Hi, the small aluminium foundries we sell furnaces to still ladle by hand at their die-casting machines, and they can't keep people in that job. I'd like us to build a ladling robot that dips a shot from the holding furnace and pours it into a die-casting machine or a gravity die. I expect to sell about 40 a year. A shot is up to 10 kg of metal. The pour point can be 2 m from the middle of the base and about a metre up, and the bath lies about 600 mm above the floor. Furnace and machine may stand anywhere within 270° round it, and it should swing at 60°/s. The bath drops with every shot, so the robot has to find the surface itself.

Customers already have four M20 anchors on a 480 mm square, in a plinth 650 mm square. Keep it under 750 kg for their cranes. There is 200 V three-phase with 5.9 kW for the drives, and air at 5 bar. The control cabinet is a separate job. Reckon on 200 °C over the melt, with splashes. If the power fails with a full ladle up, it has to stay up.

Each one should cost us no more than €45,000 to build. You know our shop: fabrication and machining, a lathe that won't take a bar half a metre long, and no money for press tools or big patterns.

## Design

**What a 10 kg shot asks for**

At 2.37 kg/l, 10 kg of aluminium is 4.2 litres. Four cases size the robot: a full ladle at full stretch, a stop from full swing within a second, the dip, and an hour over the melt at 200 °C.

**1. A jointed arm beside a turret**

A gantry that pours 2 m to either side needs a 4 m beam, and still serves only a line. A fixed linkage follows one path, so every customer would need another. I choose four axes: swivel, shoulder, elbow and ladle tilt.

The links are 1,200 and 1,000 mm. With the elbow opened to 160° they span √(1.2² + 1.0² + 2 × 1.2 × 1.0 × cos 20°) = 2.17 m. The ladle hangs 770 mm to the side of the swivel axis, so its lip reaches √(2,147² + 770²) = 2,280 mm from the middle.

**2. Motors kept out of the heat**

A motor and reducer at the elbow weigh about 33 kg and add 33 × 9.81 × 1.2 = 390 N m at the shoulder. That joint already carries an estimated 1,280 N m, and its reducer is rated at 1,470. So all motors sit on or in the turret and column, and roller chains run inside the arm.

At the shoulder a 40 mm shaft for the elbow turns inside a 60 mm tube for the tilt, inside a hollow shoulder shaft of 68 mm bore. Equal sprockets keep forearm and ladle at their angle to the floor while only the shoulder's motor turns. A 25 kg steel tail takes off about 70 N m.

**3. Torque, axis by axis**

Motor torques below allow 80% efficiency.

- **Swivel:** an estimated 300 kg m², stopped from 1.05 rad/s in 1 s, needs 315 N m. The reducer is rated at 490; the motor gives 7.2 × 150 × 0.8 = 864. A tilting moment of 2 kN m loads the crossed roller ring with 4 × 2 / 0.295 = 27 kN, against 281 static.
- **Shoulder:** 1,280 N m estimated, 1,470 rated; the motor gives 9.5 × 200 × 0.8 = 1,520. Taking 150 kg at 0.37 m outside the two 32020 taper rollers, 56 mm apart, each sees about 10 kN, against over 200 static.
- **Elbow:** 410 N m estimated, 490 rated; the motor gives 1,140. At the 980 N m peak the duplex 12B chain pulls 980 / 0.0549 = 17.9 kN, under a third of its breaking load. The nearer 32012 bearing then carries 40 kN, against about 120 static; the 6208 beside the drive sprocket takes about 17 of its static 19, and some 21 if the tilt's chain peaks at the same moment. That is too much, so before release both drives' current limits must come down by a fifth, which makes it 17.
- **Tilt:** with the ladle as heavy as its load, 20 × 9.81 × 0.232 = 46 N m. The reducer is rated at 100; the motor gives 104. At the 250 N m peak the lower 08B chain pulls 7.2 kN, and the rear 6006 bearing sees 5.3 kN against about 8 static. With the arm stretched, the single 6005 at the rear of the elbow's spindle then sees about 7.3 against 6.6, which fails too; the lower limit brings it to 5.8.

**4. A light arm**

The upper arm is milled from 6061 plate, with the chain way cut into it; the same arm in steel would weigh nearly three times as much. The forearm is a 140 × 70 × 5 aluminium tube. At the elbow's peak torque its section at the service port sees 980,000 / 67,000 = 15 MPa.

**5. A welded turret with two walls that are never welded**

A cast turret needs a large pattern, which 40 a year would not repay within the price. Pedestal and frame are therefore welded from S235 plate and a 340 × 8 square tube. Welding would pull three reducers out of line, so the front wall and bulkhead, each 19 mm, stay unwelded. Four tube bars, ground to one length, and M16 rods hold them together. A 2 kN m moment across the diagonal puts 2 / 0.679 = 2.9 kN on one anchor.

**6. Finding a falling bath**

With 0.5 m² of surface, every shot lowers the bath by 8 mm, so a taught height soon fails. Two stainless electrodes touch the metal instead. Their tips are set 306 mm below the wrist axis, lower than the cup's foot. An air cylinder lifts them 175 mm before the dip, which leaves them 24 mm clear. Its pull is π/4 × (32² − 12²) × 0.5 = 345 N at 5 bar.

**7. A wrist that stays tight when hot**

In an aluminium housing a 55 mm bearing seat would open by 55 × 11 × 10⁻⁶ × 180 = 0.11 mm more than the bearing at 200 °C. Housing and cover are therefore steel. A 1 mm stainless shield stands 4 mm off, and graphite packing closes the shaft. The ladle is cast iron with a white wash.

**8. Holding and stopping**

Every motor has a brake. Belts join the shoulder and elbow motors to their reducers, so a second brake on each reducer's input holds the arm if a belt snaps: 16 × 160 = 2,560 N m and 8 × 120 = 960 N m. Switches trip 2° past the ranges of swivel, shoulder and elbow, and rubber or polyurethane buffers follow.

**9. Cables through a turning base**

The harness hangs in a loop in the column and rises through the swivel. Over 1,060 mm of free length, 150° makes 142° a metre; the motors' power cables are rated for 180, and the encoder and signal cables beside them must still be specified for it. Conduits loop past shoulder and elbow, and a duct keeps leads and hoses off the chains.

**Making it**

- Plates and gussets: laser or plasma; most are welded, and their joint faces milled afterwards.
- Sheet covers: laser-cut, and left flat, folded or rolled, so no press tool.
- Shafts up to 300 mm: turned, with outer seats ground in one holding.
- The 739 mm elbow drive shaft and 528 mm tilt tube: too long for the lathe, so ground bar and precision tube with milled keyseats.
- Sprockets: turned, teeth milled. Swivel gears: hobbed and case-hardened.
- Arm, elbow head and wrist: milled.
- Ladle: sand-cast from one small pattern.
- Bought: motors, reducers, brakes, bearings, chains, belts, buffers, air cylinder, sensors and screws.

**Putting it together**

1. Weld and face the pedestal; fit the swivel reducer, gears and motor.
2. Fit ring and turntable, which centres the ring before its screws are tightened; add the turret frame.
3. Build shoulder bearing, walls, reducers and inner shafts in line on the bench, and lower them in as one unit.
4. Add brakes, deck, motor plate, motors and belts.
5. Fit upper arm, tail, forearm and wrist; join and tension the chains.
6. Add electrodes, side box, covers and ladle.

Front covers, the chain cover behind the arm and a forearm hatch give access to the chain turnbuckles. Four bolts release the ladle.

**Against the brief**

- 10 kg shot: met for torque, on estimated masses; dosing to be tested.
- Pour at 2 m: met, 2.28 m, also with the wrist a metre up.
- Bath at 600 mm: met, with the forearm plumb. The wrist dips at 600 + 155 = 755 mm, with the upper arm 30° up; it can go to 10° down.
- 270° round: met, 300°.
- 60°/s: met, at 10 × 150 = 1,500 rpm of a 2,000 rpm motor.
- Finds the surface: to be tested.
- Anchors and plinth: met, 22 mm holes on 480 and a 570 mm base. The side box overhangs the plinth by 35 mm, above the floor.
- Under 750 kg: estimated at 595, to be weighed; 15% more would still pass.
- 5.9 kW at 200 V: met on rated load. The motors' 1.5 + 2 + 2 + 0.4 leaves out their losses, but at full speed the rated joint torques need only 2.3 kW, or 2.9 at 80% efficiency.
- Air at 5 bar: met, 345 N for two 0.7 kg rods and their carriage.
- 200 °C: not met yet. Fits are chosen for 230, to be tested, but over the melt hang the air cylinder's two switches, made for only 150 °C, and the elbow's inductive switches and polyurethane buffers, whose usual kinds end at 70 to 80. All of these must give way to ones for at least 200 before the robot is sold, and the seals and cables of elbow and cylinder have to be checked for the same heat. Against splashes only the wrist is shielded; hoses, leads and cylinder on the forearm need a cover, which isn't in the model yet.
- Stays up without power: met at shoulder and elbow, on estimated loads; the tilt's motor brake is to be tested.
- €45,000: not costed; parts and shop hours have to be priced before release. The welded frame, folded covers and catalogue drives serve it; the fence and the parts for 200 °C work against it.

Trade-offs, not all of them settled:

- No brake holds the forearm if the elbow's chain breaks, hence the low chain load. It could still drop with 10 kg of molten metal, so before release an interlocked fence has to be added that keeps people clear of arm and splashes, its gate locked until the ladle is empty and the forearm hangs plumb; this takes floor space and adds to the price. The model doesn't have this fence yet, and still has the switches and buffers that must give way to ones for 200 °C.
- The elbow's motor turns with shoulder and elbow together, so their sum must stay under 80°/s.
- Tilting back leaves 8 to 10 kg in the cup; smaller shots are tipped off forward.
- The tilt has no hard stop, and only its motor's brake holds it. A control fault or a broken tilt chain could spill the ladle, so this too stays open until the fence is in.
- Fully raised, the arm passes 3.3 m and the electrodes reach about 3.6 m, so the roof needs checking.
- Large sheet blanks need their edges brushed by hand.

design.py (build123d, millimetres) builds the pieces and their assembly, and ends with product, the parts list, where each made piece names the folder of its shop programs. Its other words: bodies: what moves as one, the first standing still; joins: how the copies of a body hold; joints: a tree, each at 0 in the pose drawn; holds_by: the pair that keeps a setting, or hand, or load; couples: gears, screws, belts and cables; cables: drawn only; order: each copy with the way it comes from, and how far; show: about six seconds of the product at work; stands: false if it is held, hung or bolted down; mounted: what a wall, door or bench holds; comes_out: pulls right out; carries: the load of its use; yearly: how many are made in a year; spec: the ratings, loads, sizes and flows of such a product; drives: what moves each axis; tools: tool points with their payload. Part 1 of 6:

FILE: design.py
"""Pedestal ladling robot for molten aluminium: swivel, shoulder, elbow, ladle tilt and an air-lifted pair of bath electrodes."""

import math
from collections import namedtuple
from functools import cache

from build123d import *


# ---- Axes
SHOULDER_Z, UPPER_ARM, FOREARM = 1150, 1200, 1000
RISE = 50

# ---- Standard sizes
PITCH = {3: 0.5, 4: 0.7, 5: 0.8, 6: 1, 8: 1.25, 10: 1.5, 12: 1.75, 16: 2, 20: 2.5}
CLEAR = {3: 3.4, 4: 4.5, 5: 5.5, 6: 6.6, 8: 9, 10: 11, 12: 13.5, 16: 17.5}
CAP_HEAD = {4: 7, 5: 8.5, 6: 10, 8: 13, 10: 16, 12: 18}  # ISO 4762
BUTTON_HEAD = {3: 5.7, 4: 7.6, 5: 9.5, 6: 10.5}  # ISO 7380
KEY_SOCKET = {3: 2.5, 4: 3, 5: 4, 6: 5, 8: 6, 10: 8, 12: 10}
COUNTERBORE = {8: (15, 9), 10: (18, 11), 12: (20, 13)}  # diameter, depth
PILOT, TIGHT = 0.04, 0.02  # play of a spigot in its bore; interference of a bearing or dowel that is pressed in
CUP_TIGHT, JOURNAL = 0.05, 0.01  # interference of a large cup in steel; of a k5 journal or an M6 seat
CLINCH = {3: (4.2, 6.3, 1.5), 4: (5.4, 7.9, 2), 5: (6.4, 8.7, 2)}  # self-clinching nuts: hole, body, its height
DOWEL_D, DOWEL_L, WEDGE_T = 10, 30, 2  # hardened dowels ISO 8734; wedge-lock washers
DOWEL_SLIP, PIN_SLIP = 10.07, 6.03  # reamed holes that slide over a dowel of 10 and of 6
BIG_DOWEL_D, BIG_DOWEL_L, BIG_DOWEL_SLIP = 16, 40, 16.07
SHEAR_PLAY = 0.25  # round the dowels that take a buffer's blow and locate nothing, so that lever and bar fit any reducer
LEAD_IN = (0.9, 2)  # ground on the ends of bars too long for the lathe: less in diameter, length
SEAT_PLAY = 0.1  # more play where a seat is too large for the boring head, and is milled
GLAND, GLAND_HOLE, GLAND_BORE, GLAND_H = 16, 16.5, 11, 30  # conduit glands M16 x 1.5
DECK_GLAND, DECK_GLAND_BORE = 20, 14  # M20 x 1.5, for the servo cables
KM12, KM20 = (60, 80, 11), (100, 130, 18)  # slotted nuts: thread, outside, height
BUFFER, SMALL_BUFFER, BIG_BUFFER = (50, 45, 10, 10), (34, 30, 6, 10), (80, 63, 12, 12)  # diameter, length, stud, its length
BUFFER_TIP, BIG_BUFFER_STROKE = 0.8, 32  # a buffer's flat end, in diameters

# ---- Pedestal
BASE, BASE_T, BASE_OPENING, ANCHORS, ANCHOR_D = 570, 20, 304, 480, 22
COLUMN, COLUMN_WALL, COLUMN_R, COLUMN_TOP = 340, 8, 24, 672
FACING = 2  # milled off a joint face after welding
GUSSET, GUSSET_T = 110, 12
VENT_Z, VENT_W, VENT_H, VENT_T, VENT_RIM = 414, 272, 452, 1.5, 12
VENT_HOLE, VENT_PITCH, VENT_COLUMNS, VENT_ROWS = 6.5, 16, 14, 49
TOP_AF, TOP_SIDE, TOP_CORNER, TOP_FACE = 420, 236, 170, 691  # an octagon, with one corner left longer
COLUMN_FLANGE_T, COLUMN_FLANGE_BORE, COLUMN_FLANGE_PROUD = 18, 230, 6  # it stands proud of the sawn tube and its weld, and alone carries the top plate
SEAT_D, SEAT_BORE, SEAT_TOP = 450, 302, 715
GREASE_ANGLE, GREASE_R, GREASE_Z = 124, 182, 702  # the roller ring's grease way
HARNESS_Z, HARNESS_D = 470, 80  # way from the box into the column
SERVO_CABLE, TILT_CABLE, ENCODER_CABLE, SIGNAL_CABLE = 11.5, 9.5, 6.5, 8
HARNESS_LANES = (SERVO_CABLE, 6, SIGNAL_CABLE, TILT_CABLE, *[ENCODER_CABLE] * 3, 4, SERVO_CABLE, 4)  # the cables that rise through the swivel: one in the middle, nine round it
LOOP_DOWN, LOOP_UP, LOOP_Z, LOOP_R, HARNESS_TURN_Z = (-118, -110), (45, -45), 80, 70, 945  # the harness hangs in a loop in the column
GRIP_D, GRIP_Z, GRIP_PLATE_T, BRIDGE_L, BRIDGE_W, BRIDGE_ANGLE = 50, 245, 5, 372, 70, 45  # 1,060 of harness between its two grips: 142 degrees of twist a metre
STOP_ANGLE, STOP_R, STOP_L, STOP_W, STOP_H, STOP_LEAN, BUFFER_Z = 77, 263, 60, 34, 70, 18, 735  # behind the neck

# ---- Side box
BOX_W, BOX_H, BOX_DEPTH, BOX_Z, BOX_T, BOX_R, LID_RIM = 364, 536, 186, 400, 2, 8, 22
LID_PLAY = 0.3  # each side, so that the painted lid goes over the welded box
BOX_ROWS = (158, 190, 222)  # screws of lid and chassis, from the box's middle
CHASSIS_AT, CHASSIS_H, CHASSIS_FLOOR, CHASSIS_RIM = -180, 140, 130, BOX_DEPTH - 1
EARTH_AT, BOX_EARTH_AT, TURRET_EARTH_AT = (-115, 20), (-100, -10), (240, 900)  # on the chassis, through the box into the column, on the left wall
BOARD_L, BOARD_W, BOARD_T, BOARD_INSET, STANDOFF = 100, 70, 1.6, 5, 10
BOARD_PLUGS, BOARD_TERMINALS = 22, 28  # middle of each screw terminal from the board's
SOCKET_INSERT, SOCKET_CUT, SOCKET_SCREWS = 22, (35, 82), (32, 103)  # housings of size 16B
SOCKET_DEPTHS, SOCKET_ROW, AIR_AT = (100, 44), -190, (44, -105)  # low on the box, so that the turret's conduits swing over the plugs and their cables

# ---- Swivel drive
RING_BORE, RING_D, RING_H, RING_Z, RING_INNER_PCD, RING_OUTER_PCD = 210, 380, 40, 711, 240, 350  # crossed roller ring RU297
SWIVEL_BODY, SWIVEL_FLANGE, SWIVEL_FLANGE_T, SWIVEL_BOTTOM, SWIVEL_OUTPUT, SWIVEL_PILOT = 182, 222, 10, 611, 717, 80
SWIVEL_SEAT, SHIM_D, SHIM_T = TOP_FACE - 1, 150, 1
MODULE, PINION_TEETH, GEAR_TEETH, BACKLASH, GEAR_BORE, GEAR_Z, GEAR_W = 2, 22, 66, 0.16, 60, 581, 20
KEYWAY_R = 0.5
GEAR_CENTRES = MODULE * (PINION_TEETH + GEAR_TEETH) / 2
PINION_Z, PINION_HUB, PINION_HUB_H, PINION_W = 566, 36, 13, 24
GEAR_CASE_Z, GEAR_CASE_ROOF, GEAR_CASE_PILOT, MOTOR_FLANGE_T, SWIVEL_MOTOR_ANGLE = 564, 7, 110, 12, 45
GEAR_NIPPLE = (220, 591)  # angle from the motor, height
CABLE_TUBE, CABLE_TUBE_WALL, CABLE_TUBE_TOP, TUBE_SEAT = 45, 2.5, 815, 44
SWIVEL_MOTOR = (130, 205, 110, 145, 22, 50, 8)  # flange, length, spigot, bolt circle, shaft, its length, screw
ARM_MOTOR = (142, 360, 130, 165, 24, 58, 10)
TILT_MOTOR = (60, 150, 50, 70, 14, 30, 5)
MOTOR_SOCKET, PLUG_H, PLUG_REACH, PLUG_DROOP, TILT_SOCKET, TILT_PLUG_H = 23, 52, 36, 20, 14, 38

# ---- Turret
TABLE_D, TABLE_FOOT, TABLE_TOP, TABLE_SPIGOT, TABLE_RECESS, TABLE_FLOOR = 268, SWIVEL_OUTPUT + SHIM_T, 773, 190, 170, 737
NECK_D, NECK_T, NECK_Z, NECK_FLOOR_Z, NECK_FLOOR_T = 460, 6, 740, TABLE_TOP - FACING, 15
DOG_W, DOG_T, DOG_Z, DOG_TOP = 40, 60, 710, 830
FRAME_GAP = 1  # round a sheet or plate that is screwed into the welded frame
FLOOR_Z, FLOOR_T, FLOOR_OPENING, DECK_Z, DECK_T = 850, 12, 320, 1329, 6
LEFT, RIGHT, FRONT, REAR = -200, 160, -200, 400  # outer faces of the welded frame
FRONT_T, REAR_T, LEFT_T, BULKHEAD, BULKHEAD_T, BULKHEAD_BORE = 19, 15, 8, 165, 19, 110
BULKHEAD_W, BULKHEAD_H, TIE_D, TIE_WALL, TIE_SEAT, TIE_SPREAD = 240, 352, 40, 10, 3, (190, 300)
TIE_ROD, TIE_ROD_L, TIE_NUT = 16, 400, (24, 14.8)  # class 8.8, drawn up to 60 kN
SILL_T, SILL_H, SILL_SCREW_Z, SLING_X, WALL_LIFT = 20, 60, 900, -125, 2  # the front wall stands clear of the welded floor
HORN_FOOT, HORN_TIP, HORN_TOP = 64, 137, 1490
PLATE_T, PLATE_TOP, PLATE_CORNER, PLATE_ROWS = 12, 1543, 50, (915, 1090, 1260, 1450)
COVER_T, BELT_COVER_X, COVER_ROWS = 1.5, 255, (880, 1025, 1170, 1330)
CASE_X, CASE_T, CASE_COVER_X, CASE_SCREW_X, CASE_ROWS = -372, 3, -470, -362, (870, 1025, 1170, 1310)
CASE_GLANDS = [(-442, -72), (-440, -32)]
DECK_GLANDS = [(-310, y) for y in (-118, -76, -34, 8)]
FAIRING_R, FAIRING_T, FAIRING_HALF, FAIRING_SCREW_X, FAIRING_ROWS = 222, 2, 116, 106, ((880, 1130), (1170, 1315))
HATCH_D, HATCH_OPENING = 280, 240
EYE_AT, EYE_TURN, EYE_BOSS = (137, 105), -50, (46, 40, 50)
MOTOR_YS, ADAPTER_W, ADAPTER_H, ADAPTER_T, ADAPTER_SCREWS = (-75, 230), 196, 150, 12, (170, 100)
MOTOR_DROP, MOTOR_RISE, JACK_BAR, JACK_BLOCK, JACK_X = 20, 5, (ADAPTER_W, 24, 12), 20, 55  # to put the belts on and tension them
BELT_PITCH, BELT_TEETH, BELT_W, BIG_PULLEY, SMALL_PULLEY, PULLEY_HUB = 8, 100, 30, 30, 24, 12  # HTD 8M: it works to 1,200 N, and a stall puts 750 on it
BELT_LAND, BELT_BACK = 0.69, 1.55  # under and over its pitch line
BELT_R1, BELT_R2 = (teeth * BELT_PITCH / (2 * math.pi) for teeth in (BIG_PULLEY, SMALL_PULLEY))
BELT_RUN = (BELT_TEETH - (BIG_PULLEY + SMALL_PULLEY) / 2) * BELT_PITCH / 2
BELT_CENTRES = BELT_RUN - (BELT_R1 - BELT_R2) ** 2 / (2 * BELT_RUN)
MOTOR_Z, MOTOR_X, PULLEY_X = SHOULDER_Z + BELT_CENTRES, RIGHT - ADAPTER_T, RIGHT + PLATE_T + 1
# A second brake behind each belt, with twice the torque that the loaded arm puts on it at full reach: N m, diameter, length, screw circle, screw, sleeve, disc's thickness, hub
SHOULDER_BRAKE, ELBOW_BRAKE = (16, 128, 48.4, 112, 6, 10, 9, 34), (8, 103, 42.8, 90, 5, 9, 7, 30)
BRAKE_END, BRAKE_FLANGE_T, BRAKE_HUB_L, BRAKE_GAP = 179, 14, 20, 0.2
SWITCH_BLOCK, SWITCH_H, SWITCH_L, SWITCH_GAP, CAM_T = (20, 40, 30), 20, 60, 2, 8
SWITCH_TRIP = 2  # degrees past a range
TOOTH_GAP = 1  # between a belt sensor and its pulley's teeth
SENSOR_TAB_W, SENSOR_TAB_END, SENSOR_HOLE, SENSOR_HOLE_Z = 60, 68, 14, 122  # the motor plate carries a belt sensor over each reducer's pulley
STRIP_AT, VALVE_AT = (290, 1200), (290, 1020)  # on the left wall

# ---- Shoulder: stations along its axis, from the swivel axis
BEARING_32020, BEARING_32012 = (100, 150, 32, 24), (60, 95, 23, 17.5)  # bore, outside, width, cup's width
BEARING_6208, BEARING_6005, BEARING_6006 = (40, 80, 18), (25, 47, 12), (30, 55, 13)
WALL_BACK = FRONT + FRONT_T
BOSS_D, BOSS_FRONT, BOSS_FLANGE, BOSS_FLANGE_T, BOSS_CUPS = 172, -266, 236, 15, (-220, -196)
BOSS_NIPPLE_Y, GREASE_SHIELD_T = -249, 0.5
SHAFT_FLANGE, SHAFT_FLANGE_T, SHAFT_PILOT, SHAFT_LAND, SHAFT_BORE, SHAFT_JOURNAL, SLEEVE_FRONT, SLEEVE_END = 136, 18, 80, 120, 68, 90, -138, -9
SLEEVE_FLOAT = 2  # the taper rollers alone place the shaft: the reducer's sleeve is this clear of it each way
SHAFT_STEP, SHAFT_END = SLEEVE_FRONT - SLEEVE_FLOAT, SLEEVE_END - SLEEVE_FLOAT
SHOULDER_REDUCER = (310, 20, 256, 156, 220, 130)  # flange, its thickness, body, length, carrier, sleeve
SHOULDER_RANGE, SHOULDER_OVERRUN = (-60, 50), 7  # degrees from the pose as drawn; on to the buffers
LEVER_R, LEVER_T, LEVER_BORE, SHOULDER_CAM_R = 152, 60, 76, 72
SHOULDER_STOP, SHOULDER_STOP_DROP, SHOULDER_STOP_R, SHOULDER_BUFFER_H, SHOULDER_SWITCH_Y = (40, 310, 90), 75, 115, 53, 19  # a bar under the axis; the drive's limit and the loaded arm put 40 kN on a buffer
ELBOW_REDUCER = (222, 16, 180, 115, 150, 70)
TILT_BODY, TILT_L, TILT_COLLAR, TILT_FLANGE_X = 170, 80, 16, 125
TUBE_D, TUBE_BORE, TUBE_FRONT, TUBE_BACK, BUSH_D, BUSH_L, BUSH_FLANGE = 60, 44, -352, 175.5, 45, 32, 3  # its bushes' flanges lie between drive sprocket and elbow reducer
DRIVE_D, DRIVE_FRONT, DRIVE_BACK, DRIVE_WASHER = 40, -423, 316, 50
BUSH_BORE = DRIVE_D + 0.2  # pressing in closes it by 0.04; what is left takes up 0.07 of offset between the two reducers

# ---- Upper arm: s runs along it from the shoulder, w across it
ARM_FRONT, ARM_BACK, ARM_LIP, ARM_WEB, ARM_THIN_WEB, CHAIN_COVER_BACK = -430, -365, -352, -402, -418, -270
ARM_HEEL, ARM_KNEE, ARM_TAPER, ELBOW_R, ARM_WALL, CAVITY_R = -112, 120, 0.9, 80, 12, 66
ARM_WINDOWS = ((270, 590), (650, 1030))
SHEET_T, COVER_INSET = 2, 2.1
FRONT_COVER_ENDS, FRONT_COVER_SEAM, FRONT_COVER_INSET, FIRST_SCREW, SCREW_PITCH = (174, 1082), 620, 5, 187, 176.5
HEEL_COVER_SCREWS, CHAIN_COVER_SCREWS = (-65, 75), (150, 330, 630, 930, 1190)
HEEL_GLANDS, ELBOW_GLANDS, GLAND_Y = (-75, -25), (1135, 1175), -288
DUCT, DUCT_WALL, DUCT_ENDS = 30, 1.5, (250, 1090)
BLOCK_BACK, BLOCK_FLOOR, BLOCK_END, TAIL_SEAM, TAIL_LAP, TAIL_END = -300, -322, 235, -232, -340, -420
SHOULDER_CAP, ELBOW_CAP, CAP_T = 170, 156, 4
SCALE_R, SCALE_H, SCALE_T, ARM_SCALE, FOREARM_SCALES = 52, 44, 1, 889, (345, 668)
POINTER_R, POINTER_T, POINTER_BOB, POINTER_POST = 62, 1.5, (20, 24), (8, 3.5, 4.5, 5.3)  # bob: diameter, drop; post: collar, its height, sleeve, whole height
CHAIN_12B2 = (19.05, 12.07, 11.68, 16.1, 1.85, (-9.73, 9.73))  # pitch, roller, inner width, plate height, its thickness, rows
CHAIN_08B1 = (12.7, 8.51, 7.75, 11.8, 1.6, (0,))
ELBOW_TEETH, UPPER_TEETH, LOWER_TEETH = 18, 25, 17
ELBOW_CHAIN_Y, UPPER_CHAIN_Y, FOREARM_Y = -377, -333, -575

# ---- Elbow
HUB_D, HUB_NECK, HUB_FRONT, HUB_PILOT, HUB_CUPS = 150, 136, -508, 100, (-473, -448)
ELBOW_FLANGE, ELBOW_FLANGE_T, ELBOW_PILOT, ELBOW_LAND, ELBOW_BORE, ELBOW_NUT_Y, ELBOW_END = 136, 14, 70, 75, 38, -361, -347
ELBOW_RANGE, ELBOW_OVERRUN, FOREARM_ANGLE = (-10, 120), 4, -90 - RISE  # degrees from the pose as drawn; on to the buffers; the forearm's direction from the upper arm's
STOP_PIN_D, STOP_PIN_L, STOP_PIN_R, STOP_SLOT = 12, 40, 58, 13  # two pins in the hub run in slots of the stop arm
STOP_ARM_T, STOP_ARM_R, STOP_ARM_KNEE, STOP_ARM_TAIL, STOP_ARM_W, ELBOW_BUFFER_S, BUFFER_PRELOAD = 12, 77, 40, (230, 268), 26, 250, 0.5  # behind the forearm
CRADLE_ENDS, CRADLE_BAR, CRADLE_W, CRADLE_H = (225, 295), 20, 130, 45
ELBOW_DATUM = (57, 30)  # radius, and angle from the forearm: a pin through head, shaft and hub sets the elbow's zero
SPINDLE_D, SPINDLE_FRONT, SPINDLE_BACK, WASHER_D, WASHER_T = 30, -583, -303, 36, 4

# ---- Forearm: s runs down it from the elbow, and the electrodes lie at -w
HEAD_T, HEAD_END, HEAD_CAVITY, HEAD_FLOOR, HEAD_SPIGOT = 80, 145, 124, -555, 10
HEAD_FRONT, HEAD_BACK = FOREARM_Y - HEAD_T / 2, FOREARM_Y + HEAD_T / 2
TUBE_W, TUBE_H, TUBE_WALL, WRIST_TOP = 140, 70, 5, 863
PORT_S, PORT_L, PORT_W, PORT_R, PORT_RIM = FOREARM / 2, 120, 92, 15, 16  # at the back, for the turnbuckles
TONGUE_W, TONGUE_TOP, TONGUE_END, WRIST_ROWS = 22, 803, 924, (877, 909)
TONGUE_STEP, TONGUE_PLAY = 1, 1  # milled off the tongues' faces after welding; room beside each in the wrist housing
WRIST_R, WRIST_POCKET_R, WRIST_BOSS_END, WRIST_BEARINGS, SHIELD_D, SHIELD_T = 73, 58, -594, (-610, -565), 140, 5
WRIST_FLOOR, WRIST_BACK, WRIST_BOSS = FOREARM_Y - TUBE_H / 2 + TUBE_WALL + TONGUE_STEP, HEAD_BACK - 6, 70
HEAT_SHIELD_T, HEAT_SHIELD_GAP, HEAT_SHIELD_LEG, HEAT_SHIELD_ROW, HEAT_SHIELD_YS = 1, 4, 22, -12, (-595, -565)  # between the melt and the wrist
SHIELD_PLAY = 0.15  # its stainless spigot grows more than the housing
LADLE_FLANGE, LADLE_FLANGE_T, LADLE_LAND, BRACKET_Y, BRACKET_T = 80, 14, 40, -650, 12
WRIST_SEAT = BEARING_6006[1] - JOURNAL  # housing, cover and shaft grow with the bearings' rings, so the fits hold to 230 C
COVER_SEAT = BEARING_6006[1] + 0.02  # G6: the rear bearing floats, and the cover slides over it by hand
ZERO_PIN_D, ZERO_PIN_R = 6, 46  # a pin through bracket and shield sets the tilt's zero
RAIL_TOP, RAIL_END, RAIL_W, RAIL_T, RAIL_ROWS = 150, 862, 64, 6, (200, 421, 754)
RAIL_FACE = TUBE_W / 2 + RAIL_T
CYLINDER_S, CYLINDER_OUT, CYLINDER_L, STROKE, GUIDE_S, CARRIAGE_S, BLOCK_T, BLOCK_L = 325, 101, 240, 175, 840, 542, 20, 45
CYLINDER_AF, CYLINDER_NOSE, TEE_T, FOOT_T, CLIP_AT = 35, (26, 1.5, 24), 15, 5, (305, -26)  # the nose's thread, pitch and length
PROBE_D, PROBE_L, PROBE_TOP, PROBE_OUT, PROBE_GAP, GUIDE_W, INSULATOR_D = 10, 1085, 526, 93, 52, 80, 16
PROBE_SETTING = 305  # the electrodes are drawn at their lowest; for work they are clamped this much higher, so that they lift 24 clear of the bath at a 10 kg fill
PROBE_HEAD = (12, 5)  # upset on each rod, so that it cannot slip out of its holder while it is set
GRIP_RING = (16, 1.2)  # outside, thickness: pushed down on the holder at any setting, it keeps a loosened rod out of the melt
KNOB_D, KNOB_T, KNOB_H, KNOB_COLLAR, KNOB_L = 24, 5, 15, 12, 30  # knurled thumb screw DIN 464 M6
HOLDER_D, HOLDER_PITCH, HOLDER_HEAD, HOLDER_HOLE, HOLDER_NUT = 14, 1, (22, 14), 18, (19, 5)  # head: diameter, height; nut: across flats, height
HOLDER_DROP = 4  # of its head under the carriage: an insulator and a terminal
HOLDER_L = HOLDER_DROP + BLOCK_T + CARRIAGE_S - PROBE_TOP - PROBE_HEAD[1] - GRIP_RING[1]
SHELF_S, SHELF_T, SHELF_OUT, SHELF_STEM, SHELF_GLANDS, SHELF_SCREWS = 62, 4, 42, (29, 20), 44, (20, 40)  # the stem's length and width
CYLINDER_SWITCHES = ((-40, 38), (40, 202))  # angle and height on the barrel: electrodes down, and up

# ---- Ladle: x runs back from the wrist axis, z up from it
LADLE_Y, CUP_X, CUP_R, CUP_FOOT_R, CUP_CORNER, CUP_DEPTH, CUP_LEAN, CUP_WALL, RIM_Z = -770, 232, 110, 77, 68, 268, 5.5, 6, 39
SPOUT = ((20, 31, 58), (160, 58, 80))  # x, half width and depth at its lip and inside the cup
LUG_X, LUG_Z, LUG_STOCK, LUG_BOLTS = (120, 186), -23, 3, [(x, z) for x in (137, 169) for z in (-7, 24)]
LUG_PINS, LUG_PIN_D, LUG_PIN_L = [(153, z) for z in (-12, 29)], 8, 30  # the ladle hangs on these while its bolts go in

UPRIGHT, HANGING = (Align.CENTER, Align.CENTER, Align.MIN), (Align.CENTER, Align.CENTER, Align.MAX)
FLIP = Rot(180, 0, 0)
BOX = Plane((-COLUMN / 2, 0, BOX_Z), x_dir=(0, -1, 0), z_dir=(-1, 0, 0)).location
VENT = Plane.XZ.offset(COLUMN / 2).location * Pos(0, VENT_Z)


# ---- Patterns and features

def polar(r, angle):
    return r * math.cos(math.radians(angle)), r * math.sin(math.radians(angle))


def bolt_circle(count, diameter, first=0):
    return [polar(diameter / 2, first + 360 * k / count) for k in range(count)]


def corners_of(width, height):
    return [(a * width / 2, b * height / 2) for a in (-1, 1) for b in (-1, 1)]


def above(points, z, frame=Location()):
    """Places on a face that looks up, for holes and screws that go down."""
    return [frame * Pos(x, y, z) for x, y in points]


def below(points, z, frame=Location()):
    return [place * FLIP for place in above(points, z, frame)]


def facing(point, normal):
    return Plane(point, z_dir=normal).location


def radial(r, angle, z):
    return facing((*polar(r, angle), z), (*polar(1, angle), 0))


def drilled(places, d, depth):
    with Locations(*places):
        Cylinder(d / 2, depth, align=HANGING, mode=Mode.SUBTRACT)


def tapped(places, d, depth):
    """A blind thread, with its core hole two pitches deeper."""
    drilled(places, d, depth)
    drilled(places, d - PITCH[d], depth + 2 * PITCH[d])


def counterbored(places, d, depth):
    drilled(places, CLEAR[d], depth)
    drilled(places, *COUNTERBORE[d])


def reamed(places, d, depth):
    """A blind hole, with the drill's point."""
    drilled(places, d, depth)
    with Locations(*[place * Pos(0, 0, -depth) for place in places]):
        Cone(0, d / 2 - 0.1, 0.295 * d, align=HANGING, mode=Mode.SUBTRACT)


def seat(place, d, depth, lead=0.5):
    """A bore for a bearing or a spigot, with its lead-in."""
    drilled([place], d, depth)
    with Locations(place):
        Cone(d / 2 - 0.5, d / 2 + lead, lead + 0.5, align=HANGING, mode=Mode.SUBTRACT)


def holes(points, d):
    with Locations(*points):
        Circle(d / 2, mode=Mode.SUBTRACT)


def window(x0, x1, y0, y1, r):
    with Locations(((x0 + x1) / 2, (y0 + y1) / 2)):
        RectangleRounded(x1 - x0, y1 - y0, r, mode=Mode.SUBTRACT)


def outline(*points):
    return Face(Wire.make_polygon([(x, y, 0) for x, y in points])).fix() if winding(points) > 0 else outline(*points[::-1])


def winding(points):
    return sum(a[0] * b[1] - b[0] * a[1] for a, b in zip(points, points[1:] + points[:1]))


def profile(*corners, zero=0):
    """The half section of a round piece from (diameter, z) corners; a third number chamfers that corner."""
    spots, points = [Vector(c[0] / 2, 0, c[1] - zero) for c in corners], []
    for k, corner in enumerate(corners):
        if len(corner) == 3:
            points += [spots[k] + (spots[n % len(spots)] - spots[k]).normalized() * corner[2] for n in (k - 1, k + 1)]
        else:
            points.append(spots[k])
    return Face(Wire.make_polygon(points))


def sheet_section(corners, t):
    """The section of a bent sheet round its middle line: the ends (x, y), and between them (x, y, radius of the middle line)."""
    sides = []
    for offset in (t / 2, -t / 2):
        spots = [Vector(c[0], c[1]) for c in corners]
        ways = [(b - a).normalized() for a, b in zip(spots, spots[1:])]
        lefts = [Vector(-way.Y, way.X) for way in ways]
        first = here = spots[0] + lefts[0] * offset
        edges = []
        for k, corner in enumerate(corners[1:-1]):
            hand = math.copysign(1, ways[k].cross(ways[k + 1]).Z)
            reach = corner[2] * math.tan(math.radians(ways[k].get_angle(ways[k + 1])) / 2)
            centre, r = spots[k + 1] - ways[k] * reach + lefts[k] * hand * corner[2], offset - hand * corner[2]
            arc = [centre + left.normalized() * r for left in (lefts[k], lefts[k] + lefts[k + 1], lefts[k + 1])]
            edges += [Edge.make_line(here, arc[0])] if (arc[0] - here).length > 1e-6 else []
            edges.append(Edge.make_three_point_arc(*arc))
            here = arc[2]
        last = spots[-1] + lefts[-1] * offset
        sides.append((first, last, edges + [Edge.make_line(here, last)]))
    (a, b, left), (c, d, right) = sides
    return Face(Wire([*left, Edge.make_line(b, d), *right[::-1], Edge.make_line(c, a)]))


def flange(start, end, height, t, radius):
    """Folds a flange up from the edge start-end of a sheet that lies on z = 0, to the left of that edge."""
    along = Vector(*end) - Vector(*start)
    plane, mid = Plane((*start, 0), x_dir=(along.Y, -along.X, 0), z_dir=-along), radius + t / 2
    extrude(plane * sheet_section([(0, t / 2), (mid, t / 2, mid), (mid, height)], t), along.length, dir=along.normalized())


def keyseat(key, zero=0, turn=0):
    """The pocket for a parallel key in a shaft, turned from its +x side."""
    shaft, w, _, depth, length, middle = key
    extrude(Plane((*polar(shaft / 2 - depth, turn), middle - zero), x_dir=(0, 0, 1), z_dir=(*polar(1, turn), 0)) * slot(length, w), depth + 1, mode=Mode.SUBTRACT)


def keyway_top(key):
    return key[0] / 2 - key[3] + key[2] + 0.3


def keyway(key, z0, z1, turn=0):
    with Locations(Pos(0, 0, z0) * Rot(0, 0, turn)):
        Box(keyway_top(key), key[1], z1 - z0, align=(Align.MIN, Align.CENTER, Align.MIN), mode=Mode.SUBTRACT)


def rounded_keyway(key):
    """For a hub that is hardened: sharp corners would crack in the quench."""
    with BuildSketch() as section:
        RectangleRounded(keyway_top(key) + 0.2, key[1], KEYWAY_R, align=(Align.MIN, Align.CENTER))
    return section.sketch


def slot(length, width):
    a, r = (length - width) / 2, width / 2
    return Face(Wire([Edge.make_line((-a, -r), (a, -r)), Edge.make_three_point_arc((a, -r), (a + r, 0), (a, r)),
                      Edge.make_line((a, r), (-a, r)), Edge.make_three_point_arc((-a, r), (-a - r, 0), (-a, -r))]))


def round_ended(end, r, start, half):
    """An outline along x: square at start with that half width, and round about x = end."""
    lean = math.degrees(math.acos(r / math.hypot(end - start, half)) - math.atan2(abs(end - start), half))
    x, y = polar(r, 90 + lean)
    way = math.copysign(1, end - start)
    upper, lower = (end + way * x, y), (end + way * x, -y)
    face = Face(Wire([Edge.make_line((start, -half), lower), Edge.make_three_point_arc(lower, (end + way * r, 0), upper),
                      Edge.make_line(upper, (start, half)), Edge.make_line((start, half), (start, -half))]))
    return face if face.normal_at().Z > 0 else -face


def spur_outline(teeth):
    """Involute teeth of 20 degrees, one of them on +x."""
    pitch = MODULE * teeth / 2
    base, root, tip = pitch * math.cos(math.radians(20)), pitch - 1.25 * MODULE, pitch + MODULE
    involute = lambda r: math.degrees(math.tan(math.acos(base / r)) - math.acos(base / r))
    half = lambda r: 90 / teeth - math.degrees(BACKLASH / 2 / pitch) + involute(pitch) - involute(max(r, base))
    foot, edges = max(base, root + 0.4 * MODULE), []
    for k in range(teeth):
        spot = lambda r, side, more=0: polar(r, 360 * k / teeth + side * (half(r) + more))
        fillet_angle = math.degrees(0.1 * MODULE / root)
        for side in (-1, 1):
            edges.append(Edge.make_line(spot(root, side, fillet_angle), spot(foot, side)))
            edges.append(Edge.make_three_point_arc(spot(foot, side), spot((foot + tip) / 2, side), spot(tip, side)))
        edges.append(Edge.make_three_point_arc(spot(tip, -1), spot(tip, 0), spot(tip, 1)))
        edges.append(Edge.make_line(spot(root, 1, fillet_angle), polar(root, 360 * (k + 1) / teeth - half(root) - fillet_angle)))
    return Face(Wire.combine(edges)[0])


def half_width(s):
    """Half the upper arm's width: parallel up to its knee, then tapering to the elbow's round end."""
    taper = math.radians(ARM_TAPER)
    return (ELBOW_R + (UPPER_ARM - max(s, ARM_KNEE)) * math.sin(taper)) / math.cos(taper)


def arm_side(s, y, side, inset=0):
    """A place on the upper arm's upper (1) or lower (-1) edge."""
    normal = Vector(*polar(1, 90 - ARM_TAPER * (s > ARM_KNEE)), 0)
    normal = Vector(normal.X, side * normal.Y, 0)
    return facing(Vector(s, side * half_width(s), y) - normal * inset, normal)


# Parallel keys DIN 6885, of the low form where a hollow shaft's wall is thin: shaft, width, height, depth in the shaft, length, station of the middle
SHOULDER_KEY = (SHAFT_JOURNAL, 25, 9, 6.2, 110, -78)
TUBE_KEYS = [(TUBE_D, 18, 7, 4.8, 40, -330), (TUBE_D, 18, 7, 4.8, 70, 128)]
DRIVE_KEYS = [(DRIVE_D, 12, 8, 5, 48, -380), (DRIVE_D, 12, 8, 5, 100, 240)]
TWIN_KEYS = (0, 180)  # where one key would be crushed at the peak torque
ELBOW_KEY = (BEARING_32012[0], 18, 11, 7, 56, -395.5)
SPINDLE_KEYS = [(BEARING_6005[0], 8, 7, 4, 36, -562), (BEARING_6005[0], 8, 7, 4, 36, -324.5)]
LADLE_KEY = (BEARING_6006[0], 8, 7, 4, 28, -581.5)
GEAR_KEY, PINION_KEY, PULLEY_KEY, TILT_KEY = (GEAR_BORE, 10, 6, 3.5, 0, 0), (SWIVEL_MOTOR[4], 6, 6, 3.5, 0, 0), (ARM_MOTOR[4], 8, 7, 4, 0, 0), (TILT_MOTOR[4], 5, 5, 3, 0, 0)
INPUT_KEY = (19, 6, 6, 3.5, 0, 0)

# Hole patterns that two pieces share
VENT_SCREWS = [(a * (VENT_W / 2 - VENT_RIM), b * (VENT_H / 2 - VENT_RIM)) for a in (-1, 0, 1) for b in (-1, 0, 1) if a or b]
LANES = [(0, 0)] + bolt_circle(len(HARNESS_LANES) - 1, 27)
BOX_SCREWS, BOARD_SCREWS = corners_of(240, 440), corners_of(BOARD_L - 2 * BOARD_INSET, BOARD_W - 2 * BOARD_INSET)
RING_OUTER, RING_INNER, NECK_SCREWS = bolt_circle(16, RING_OUTER_PCD), bolt_circle(16, RING_INNER_PCD), bolt_circle(16, RING_INNER_PCD, 360 / 32)
RING_ACCESS = [polar(RING_OUTER_PCD / 2, a) for a in (135, 180)]  # a key reaches each ring screw through one of these as the turret turns
COLUMN_BOLTS, FIXTURE_HOLES = bolt_circle(8, 270, 22.5), bolt_circle(4, 410, 45)  # the second hold top plate and bearing seat, once welded, on the mill
BASE_FIXTURE, FLANGE_FIXTURE, NECK_FIXTURE = corners_of(302, 302), corners_of(270, 270), bolt_circle(4, 340, 20)  # these hold base plate, column flange and neck floor on the mill
BRIDGE_SCREWS = bolt_circle(2, BRIDGE_L - 20)
SWIVEL_CASE_SCREWS, SWIVEL_OUTPUT_SCREWS = bolt_circle(12, 204), bolt_circle(6, 120)
GEAR_CASE_SCREWS, GEAR_CASE_DOWELS = [polar(82, a) for a in (80, 120, 160, 200, 240, 280)], [polar(82, a) for a in (100, 260)]
BOSS_SCREWS, SHOULDER_REDUCER_SCREWS = bolt_circle(8, 206, 22.5), [polar(142, 31.5 + 27 * k) for k in range(12)]  # none behind the brake
ELBOW_REDUCER_SCREWS, TILT_REDUCER_SCREWS, HATCH_SCREWS = bolt_circle(8, 202, 22.5), bolt_circle(6, 146, 30), bolt_circle(6, 260, 30)
WALL_YS = (FRONT + FRONT_T / 2, REAR - REAR_T / 2)
TIE_BARS, SILL_XS, SILL_DOWEL_XS = corners_of(*TIE_SPREAD), range(-72, 73, 36), (-100, 100)
DECK_XS = (-170, -75, 20)
PLATE_SCREWS = [(y, z) for y in WALL_YS for z in PLATE_ROWS]
ADAPTER_UPPER, ADAPTER_LOWER = ([(side * ADAPTER_SCREWS[0] / 2, row * ADAPTER_SCREWS[1] / 2) for side in (-1, 1)] for row in (1, -1))
SHAFT_PCD, HEAD_PCD, LEVER_PCD, HUB_PCD = 104, 102, 110, 119
SHAFT_SCREWS, CAM_SCREWS, LEVER_DOWELS = bolt_circle(8, SHAFT_PCD, 22.5), bolt_circle(6, LEVER_PCD, 30), [polar(LEVER_PCD / 2, a) for a in (60, 120, 240, 300)]
STOP_SCREWS, STOP_DOWELS = ([(SHOULDER_STOP_DROP + 16, y) for y in row] for row in ((-38, 0, 38), (-62, 62)))
ARM_BOLTS = [polar(75, a) for a in (90, 150, 210, 270)] + [(215, side * 78) for side in (-1, 1)]
ARM_DOWELS, SHAFT_DOWELS, HEAD_DOWELS = [(-90, side * 70) for side in (-1, 1)], bolt_circle(4, SHAFT_PCD), bolt_circle(2, HEAD_PCD, 90)
TAIL_BOLTS = [(s, w) for s in (-150, -208) for w in (-76, 0, 76)]
SHOULDER_CAP_SCREWS, ELBOW_CAP_SCREWS = bolt_circle(6, SHOULDER_CAP - 14), bolt_circle(6, ELBOW_CAP - 14)
FRONT_COVER_SCREWS = [(s, side * (half_width(s) - 19)) for s in (FIRST_SCREW + k * SCREW_PITCH for k in range(6)) for side in (-1, 1)]
HUB_SCREWS, HUB_DOWELS, HEAD_SCREWS = bolt_circle(6, HUB_PCD, 30), bolt_circle(2, HUB_PCD), bolt_circle(6, HEAD_PCD)
STOP_PINS = bolt_circle(2, 2 * STOP_PIN_R, FOREARM_ANGLE + sum(ELBOW_RANGE) / 2)
SCALE_SCREWS = [(8, side * 34) for side in (-1, 1)]
SCALE_HOLES = SCALE_SCREWS + [(SCALE_H - SCALE_R, 0)]  # and the pointer's pivot
TONGUE_AT = TUBE_W / 2 - TUBE_WALL - TONGUE_W / 2
WRIST_BOLTS = [(s - FOREARM, side * TONGUE_AT) for s in WRIST_ROWS for side in (-1, 1)]
WRIST_RIM = 66  # the middle of the housing's wall
WRIST_COVER_SCREWS = [polar(WRIST_RIM, a) for a in (30, 90, 270, 330)] + [(-50, side * WRIST_RIM) for side in (-1, 1)]
WRIST_DOWELS = [(WRIST_RIM, 0), (-30, WRIST_RIM)]
SHIELD_SCREWS, BRACKET_SCREWS = bolt_circle(6, 122), bolt_circle(4, 58, 45)
PORT_SCREWS = corners_of(PORT_L + PORT_RIM, PORT_W + PORT_RIM)
RAIL_SCREWS = [(s, side * 22) for s in RAIL_ROWS for side in (-1, 1)]
CYLINDER_SCREWS, GUIDE_SCREWS, SWITCH_SCREWS = (-25, 25), (-9, 9), [(0, -13), (0, 13)]
STRIP_POLES, STRIP_PITCH, STRIP_L = 24, 5.2, 152
STRIP_SCREWS, VALVE_SCREWS = [(side * (STRIP_L / 2 - 5), 0) for side in (-1, 1)], [(-20, 0), (10, 0)]
# Limit switches: radius of the cam's lobe, radius of the block, the lobe's angle, the switches' angles
SWIVEL_SWITCHES, ELBOW_SWITCHES = (100, 146, 0, (-165, 165)), (HUB_NECK / 2 + 8, 90, 0, (-20, 20))  # the elbow's lobes are the heads of two M8 screws
BELT_SENSOR = (BELT_R1 - BELT_LAND, 80, 0, (90,))  # it counts the teeth of a reducer's pulley
LOBE, FLAG = 26, 10  # degrees that the swivel's lobe and a screw's head span


# ---- Pedestal

def make_base_plate():
    with BuildPart() as plate:
        with BuildSketch():
            RectangleRounded(BASE, BASE, 5)
            RectangleRounded(BASE_OPENING, BASE_OPENING, 25, mode=Mode.SUBTRACT)  # way in for the swivel motor
            holes(corners_of(ANCHORS, ANCHORS), ANCHOR_D)  # M20 floor anchors
            holes(BASE_FIXTURE, CLEAR[6])  # inside the column
        extrude(amount=BASE_T)
    return plate.part


def make_column():
    vent, box = Pos(0, 0, -BASE_T) * VENT, Pos(0, 0, -BASE_T) * BOX
    with BuildPart() as column:
        with BuildSketch():
            RectangleRounded(COLUMN, COLUMN, COLUMN_R)
            RectangleRounded(COLUMN - 2 * COLUMN_WALL, COLUMN - 2 * COLUMN_WALL, COLUMN_R - COLUMN_WALL, mode=Mode.SUBTRACT)
        extrude(amount=COLUMN_TOP - COLUMN_FLANGE_PROUD - BASE_T)
        with BuildSketch(Plane(vent)):
            RectangleRounded(VENT_W - 4 * VENT_RIM, VENT_H - 4 * VENT_RIM, VENT_RIM)
        extrude(amount=-COLUMN_WALL, mode=Mode.SUBTRACT)
        drilled(above(VENT_SCREWS, 0, vent), 6, COLUMN_WALL)
        drilled(above(BOX_SCREWS, 0, box), 8, COLUMN_WALL)
        drilled(above([BOX_EARTH_AT], 0, box), 5, COLUMN_WALL)
        drilled(above([(0, HARNESS_Z - BOX_Z)], 0, box), HARNESS_D, COLUMN_WALL)
    return column.part


def make_gusset():
    with BuildPart() as gusset:
        extrude(outline((6, 0), (GUSSET - 4, 0), (GUSSET - 4, 5), (5, GUSSET), (0, GUSSET), (0, 6)), GUSSET_T)
    return gusset.part


def make_column_flange():  # faced in the welded pedestal
    with BuildPart() as plate:
        with BuildSketch():
            RectangleRounded(COLUMN - 2 * COLUMN_WALL - 0.4, COLUMN - 2 * COLUMN_WALL - 0.4, COLUMN_R - COLUMN_WALL)
            Circle(COLUMN_FLANGE_BORE / 2, mode=Mode.SUBTRACT)
        extrude(amount=COLUMN_FLANGE_T)
        drilled(above(COLUMN_BOLTS, COLUMN_FLANGE_T), 12, COLUMN_FLANGE_T)
        drilled(above(FLANGE_FIXTURE, COLUMN_FLANGE_T), CLEAR[6], COLUMN_FLANGE_T)
    return plate.part


def make_grip_shelf():  # welded into a corner of the column
    corner, (x, y) = COLUMN_WALL - COLUMN / 2 + 0.2, (v + GRIP_D / 2 + 7 for v in LOOP_DOWN)
    with BuildPart() as shelf:
        with BuildSketch() as sketch:
            add(outline((corner, corner), (x, corner), (x, y), (corner, y)))
            fillet([v for v in sketch.vertices() if (v.X > corner + 1) == (v.Y > corner + 1)], COLUMN_R - COLUMN_WALL)
            holes([LOOP_DOWN], GRIP_D)
        extrude(amount=GRIP_PLATE_T)
    return shelf.part


def make_top_plate():
    a, b, t = TOP_AF / 2, TOP_SIDE / 2, TOP_FACE - COLUMN_TOP
    right, left = (polar(STOP_R + STOP_L / 2 + 7, STOP_ANGLE + side * 6.5) for side in (-1, 1))  # the stop block's lug
    with BuildPart() as plate:
        extrude(outline((-b, -a), (b, -a), (a, -b), (a, TOP_CORNER), (TOP_CORNER, a), (right[0] + 40, a), right, left, (left[0] - 40, a), (-b, a), (-a, b), (-a, -b)), t)
        drilled([Pos(0, 0, t)], SWIVEL_FLANGE + 4, TOP_FACE - SWIVEL_SEAT)
        seat(Pos(0, 0, SWIVEL_SEAT - COLUMN_TOP), SWIVEL_BODY, t)
        drilled(above(SWIVEL_CASE_SCREWS, t), 8, t)
        drilled(above(COLUMN_BOLTS, t), CLEAR[12], t)
        drilled(above(FIXTURE_HOLES, t), CLEAR[6], t)
    return plate.part


def make_bearing_seat():
    t = SEAT_TOP - TOP_FACE
    with BuildPart() as ring:
        with BuildSketch():
            Circle(SEAT_D / 2)
            Circle(SEAT_BORE / 2, mode=Mode.SUBTRACT)
        extrude(amount=t)
        seat(Pos(0, 0, t), RING_D + 2 * SEAT_PLAY, SEAT_TOP - RING_Z)  # the roller ring is centred on the reducer, and held by its screws
        drilled(above(RING_OUTER, t), 12, t)
        drilled(above(FIXTURE_HOLES, t), CLEAR[6], t)
        nipple = radial(SEAT_D / 2, GREASE_ANGLE, GREASE_Z - TOP_FACE)
        drilled([nipple], 6, 7)
        reamed([nipple], 6 - PITCH[6], SEAT_D / 2 - GREASE_R + 3)
        drilled([Pos(*polar(GREASE_R, GREASE_ANGLE), RING_Z - TOP_FACE)], 4, RING_Z - GREASE_Z)
    return ring.part


def buffer_seats():
    """On the stop block, whose x points away from the swivel axis and whose y is up. Each leans, to meet the dog squarely."""
    x, z = polar(1, 90 + STOP_LEAN)
    return [facing((0, BUFFER_Z - TOP_FACE - STOP_H / 2, side * STOP_W / 2), (x, 0, side * z)) for side in (-1, 1)]


def make_stop_block():
    inner, outer = (STOP_W / 2 + side * STOP_L / 2 * math.tan(math.radians(STOP_LEAN)) for side in (-1, 1))
    with BuildPart() as block:
        extrude(Plane.XZ * outline((-STOP_L / 2, -inner), (STOP_L / 2, -outer), (STOP_L / 2, outer), (-STOP_L / 2, inner)), STOP_H / 2, both=True)
        tapped(buffer_seats(), BUFFER[2], 12.5)
    return block.part


def make_vent_panel():
    field = [((k - (VENT_COLUMNS - 1 - row % 2) / 2) * VENT_PITCH, (row - (VENT_ROWS - 1) / 2) * VENT_PITCH / 2) for row in range(VENT_ROWS) for k in range(VENT_COLUMNS - row % 2)]
    with BuildPart() as panel:
        with BuildSketch() as sketch:
            RectangleRounded(VENT_W, VENT_H, 4)
            holes(VENT_SCREWS, CLEAR[6])
        extrude(sketch.face().make_holes([Wire.make_circle(VENT_HOLE / 2, Plane((x, y, 0))) for x, y in field]), VENT_T)
    return panel.part


def box_sides(half, rows, z):
    return [facing((side * half, y, z), (side, 0, 0)) for side in (-1, 1) for y in rows]


LID_ROWS, CHASSIS_ROWS = [*BOX_ROWS, *(-y for y in BOX_ROWS)], [-y for y in BOX_ROWS]
LID_SCREW_Z, CHASSIS_SCREW_Z = BOX_DEPTH - 11, BOX_DEPTH - 36
LID_W = BOX_W + 2 * (LID_PLAY + BOX_T)
BOX_FAR_SIDE = Plane((-BOX_W / 2, 0, 0), x_dir=(0, 0, 1), z_dir=(-1, 0, 0)).location
SOCKET_PLACES = [BOX_FAR_SIDE * Pos(depth, SOCKET_ROW) * Rot(0, 0, turn) for depth, turn in zip(SOCKET_DEPTHS, (0, 180))]  # their levers face apart


def make_side_box():
    a, b = BOX_W / 2 - BOX_R - BOX_T, BOX_H / 2
    with BuildPart() as box:
        Box(2 * a, BOX_H, BOX_T, align=UPRIGHT)
        flange((a, -b), (a, b), BOX_DEPTH, BOX_T, BOX_R)
        flange((-a, b), (-a, -b), BOX_DEPTH, BOX_T, BOX_R)
        drilled(above(BOX_SCREWS, BOX_T), CLEAR[8], BOX_T)
        drilled(above([(0, HARNESS_Z - BOX_Z)], BOX_T), HARNESS_D + 6, BOX_T)
        drilled(above([BOX_EARTH_AT], BOX_T), CLEAR[5], BOX_T)
        drilled(box_sides(BOX_W / 2, BOX_ROWS, LID_SCREW_Z), CLINCH[4][0], BOX_T)
        for z in (LID_SCREW_Z, CHASSIS_SCREW_Z):  # the nuts of these rows sit in the chassis
            drilled(box_sides(BOX_W / 2, CHASSIS_ROWS, z), CLEAR[4], BOX_T)
        for place in SOCKET_PLACES:  # on the far side
            with Locations(place):
                Box(*SOCKET_CUT, BOX_T, align=HANGING, mode=Mode.SUBTRACT)
            drilled(above(corners_of(*SOCKET_SCREWS), 0, place), CLINCH[4][0], BOX_T)
        drilled([BOX_FAR_SIDE * Pos(*AIR_AT)], GLAND_HOLE, BOX_T)
    return box.part


def make_box_end():
    with BuildPart() as end:
        with BuildSketch() as sketch:
            Rectangle(BOX_W - 2 * BOX_T, BOX_DEPTH - BOX_T, align=(Align.CENTER, Align.MIN))
            fillet(sketch.vertices().group_by(Axis.Y)[0], BOX_R)
        extrude(amount=BOX_T)
    return end.part

def make_box_lid():
    a, b = LID_W / 2 - 2 * BOX_T, BOX_H / 2 - BOX_T + FRAME_GAP
    with BuildPart() as lid:
        with BuildSketch():
            Rectangle(2 * a, 2 * b)
            with Locations(*corners_of(2 * a, 2 * b)):
                Rectangle(2 * BOX_T, 2 * BOX_T, mode=Mode.SUBTRACT)  # corner reliefs
        extrude(amount=BOX_T)
        for side in (-1, 1):
            flange((side * a, side * (BOX_T - b)), (side * a, side * (b - BOX_T)), LID_RIM + 2 * BOX_T, BOX_T, BOX_T)
            flange((side * (a - BOX_T), side * b), (side * (BOX_T - a), side * b), LID_RIM + 2 * BOX_T, BOX_T, BOX_T)
        drilled(box_sides(LID_W / 2, LID_ROWS, BOX_DEPTH + 2 * BOX_T - LID_SCREW_Z), CLEAR[4], BOX_T)
    return lid.part


def make_chassis():
    a, b = BOX_W / 2 - 3 * BOX_T, CHASSIS_H / 2
    with BuildPart() as chassis:
        Box(2 * a, CHASSIS_H, BOX_T, align=UPRIGHT)
        flange((a, -b), (a, b), CHASSIS_RIM - CHASSIS_FLOOR, BOX_T, BOX_T)
        flange((-a, b), (-a, -b), CHASSIS_RIM - CHASSIS_FLOOR, BOX_T, BOX_T)
        for z in (LID_SCREW_Z, CHASSIS_SCREW_Z):
            drilled(box_sides(BOX_W / 2 - BOX_T, [y - CHASSIS_AT for y in CHASSIS_ROWS], z - CHASSIS_FLOOR), CLINCH[4][0], BOX_T)
        drilled(above(BOARD_SCREWS, BOX_T), CLINCH[3][0], BOX_T)  # for the standoffs
        drilled([Pos(*EARTH_AT, BOX_T)], CLEAR[5], BOX_T)
    return chassis.part


def make_electrode_board():
    with BuildPart() as board:
        with BuildSketch():
            Rectangle(BOARD_L, BOARD_W)
            holes(BOARD_SCREWS, 3.2)
        extrude(amount=BOARD_T)
    return board.part


# ---- Swivel drive

def gear_case_outline():
    with BuildSketch() as sketch:
        Circle(SWIVEL_BODY / 2)
        with Locations((GEAR_CENTRES, 0)):
            RectangleRounded(SWIVEL_MOTOR[0], SWIVEL_MOTOR[0], 18)
        fillet([v for v in sketch.vertices() if abs(math.hypot(v.X, v.Y) - SWIVEL_BODY / 2) < 1e-3 and v.X > 0 and abs(v.Y) > 1], 20)
    return sketch.sketch


def motor_screws(motor, x=0):
    return [(x + a, b) for a, b in bolt_circle(4, motor[3], 45)]


def make_gear_case():
    h = SWIVEL_BOTTOM - GEAR_CASE_Z
    with BuildPart() as case:
        extrude(gear_case_outline(), h)
        with BuildSketch():
            Circle(MODULE * (GEAR_TEETH + 2) / 2 + 4)
            with Locations((GEAR_CENTRES, 0)):
                RectangleRounded(92, 76, 20)
        extrude(amount=h - GEAR_CASE_ROOF, mode=Mode.SUBTRACT)
        seat(Pos(0, 0, h), GEAR_CASE_PILOT, h)
        drilled(above(GEAR_CASE_SCREWS, h), CLEAR[6], h)
        drilled(below(GEAR_CASE_DOWELS, 0), 6 - TIGHT, 12)
        drilled([radial(SWIVEL_BODY / 2, GEAR_NIPPLE[0], GEAR_NIPPLE[1] - GEAR_CASE_Z)], 6, 25)
        drilled(below([p for p in motor_screws(SWIVEL_MOTOR, GEAR_CENTRES) if p[0] > GEAR_CENTRES], 0), CLEAR[8], 5)  # room for the tips of the motor's screws
    return case.part


def make_motor_flange():
    t = MOTOR_FLANGE_T
    with BuildPart() as plate:
        extrude(gear_case_outline(), t)
        seat(Pos(GEAR_CENTRES, 0) * FLIP, SWIVEL_MOTOR[2], t)
        seat(Pos(0, 0, t), TUBE_SEAT, t)
        drilled(above(motor_screws(SWIVEL_MOTOR, GEAR_CENTRES), t), SWIVEL_MOTOR[6], t)
        drilled(above(GEAR_CASE_SCREWS, t), CLEAR[6], t)
        drilled(above(GEAR_CASE_DOWELS, t), PIN_SLIP, t)
    return plate.part


def make_cable_tube():
    length, bore, d = CABLE_TUBE_TOP - GEAR_CASE_Z + MOTOR_FLANGE_T, CABLE_TUBE - 2 * CABLE_TUBE_WALL, TUBE_SEAT - 0.06  # bonded into the flange with retaining compound
    with BuildPart() as tube:
        revolve(profile((bore, 0, 0.5), (d, 0, 0.5), (d, MOTOR_FLANGE_T), (CABLE_TUBE, MOTOR_FLANGE_T), (CABLE_TUBE, length, 0.5), (bore, length, 1)), Axis.Z)
    return tube.part


def make_swivel_gear():
    with BuildPart() as gear:
        extrude(spur_outline(GEAR_TEETH), GEAR_W, dir=(0, 0, 1))
        seat(Pos(0, 0, GEAR_W), GEAR_BORE, GEAR_W)
        extrude(rounded_keyway(GEAR_KEY), GEAR_W, mode=Mode.SUBTRACT)
    return gear.part


def make_swivel_pinion():
    h = PINION_HUB_H + PINION_W
    with BuildPart() as pinion:
        Cylinder(PINION_HUB / 2, PINION_HUB_H, align=UPRIGHT)
        extrude(Pos(0, 0, PINION_HUB_H) * spur_outline(PINION_TEETH), PINION_W, dir=(0, 0, 1))
        fillet(pinion.edges().filter_by(GeomType.CIRCLE).filter_by(lambda edge: edge.is_closed).sort_by(Axis.Z)[-1], 1)
        seat(FLIP, SWIVEL_MOTOR[4], h)
        extrude(rounded_keyway(PINION_KEY), h, mode=Mode.SUBTRACT)
        drilled([radial(PINION_HUB / 2, 90, PINION_HUB_H / 2)], 6, PINION_HUB / 2)
    return pinion.part


def make_output_shim():  # ground to the gap that is measured between reducer and turntable
    with BuildPart() as shim:
        with BuildSketch():
            Circle(SHIM_D / 2)
            Circle(SWIVEL_PILOT / 2 + 0.5, mode=Mode.SUBTRACT)
            holes(SWIVEL_OUTPUT_SCREWS, CLEAR[10])
        extrude(amount=SHIM_T)
    return shim.part


def make_turntable():
    spigot, ring_top, top = RING_BORE - PILOT, RING_Z + RING_H, TABLE_TOP + 4
    with BuildPart() as table:
        revolve(profile((SWIVEL_PILOT, TABLE_FOOT, 1), (spigot, TABLE_FOOT, 1), (spigot, ring_top), (TABLE_D, ring_top, 1), (TABLE_D, TABLE_TOP, 1), (TABLE_SPIGOT, TABLE_TOP), (TABLE_SPIGOT, top, 1),
                        (TABLE_RECESS, top, 1), (TABLE_RECESS, TABLE_FLOOR), (SWIVEL_PILOT, TABLE_FLOOR, 1), zero=TABLE_FOOT), Axis.Z)
        counterbored(above(RING_INNER, TABLE_TOP - TABLE_FOOT), 12, TABLE_TOP - ring_top)
        drilled(above(NECK_SCREWS, TABLE_TOP - TABLE_FOOT), 12, TABLE_TOP - ring_top)
        drilled(above(SWIVEL_OUTPUT_SCREWS, TABLE_FLOOR - TABLE_FOOT), CLEAR[10], TABLE_FLOOR - TABLE_FOOT)
    return table.part


def switch_blocks(switches):
    return [Rot(0, 0, angle) * Pos(switches[1], 0) for angle in switches[3]]


def switch_screws(switches, z, frame=Location()):
    return [place for block in switch_blocks(switches) for place in above(SWITCH_SCREWS, z, frame * block)]


def make_neck_floor():
    with BuildPart() as floor:
        with BuildSketch():
            Circle(NECK_D / 2 - NECK_T - 0.2)
            Circle(TABLE_SPIGOT / 2 + 0.2, mode=Mode.SUBTRACT)
            holes(NECK_SCREWS, CLEAR[12])
            holes(RING_ACCESS, 20)
            holes(NECK_FIXTURE, CLEAR[6])
        extrude(amount=NECK_FLOOR_T)
        drilled([FLIP], TABLE_D + 4, FACING)  # the turntable's seat, milled in the welded frame
        drilled(switch_screws(SWIVEL_SWITCHES, NECK_FLOOR_T), 5, NECK_FLOOR_T)
    return floor.part


def make_neck():
    with BuildPart() as neck:
        with BuildSketch():
            Circle(NECK_D / 2)
            Circle(NECK_D / 2 - NECK_T, mode=Mode.SUBTRACT)
        extrude(amount=FLOOR_Z - NECK_Z)
    return neck.part


def make_stop_dog():
    with BuildPart() as dog:
        Box(DOG_T, DOG_W, DOG_TOP - DOG_Z, align=(Align.MIN, Align.CENTER, Align.MIN))
    return dog.part


def cam_outline(hub, lobe, angle):
    a, b = polar(hub, angle - 40), polar(hub, angle + 40)
    tips = [polar(lobe, angle + k * LOBE / 2) for k in (-1, 0, 1)]
    return Face(Wire([Edge.make_line(a, tips[0]), Edge.make_three_point_arc(*tips), Edge.make_line(tips[2], b), Edge.make_three_point_arc(b, polar(hub, angle + 180), a)]))
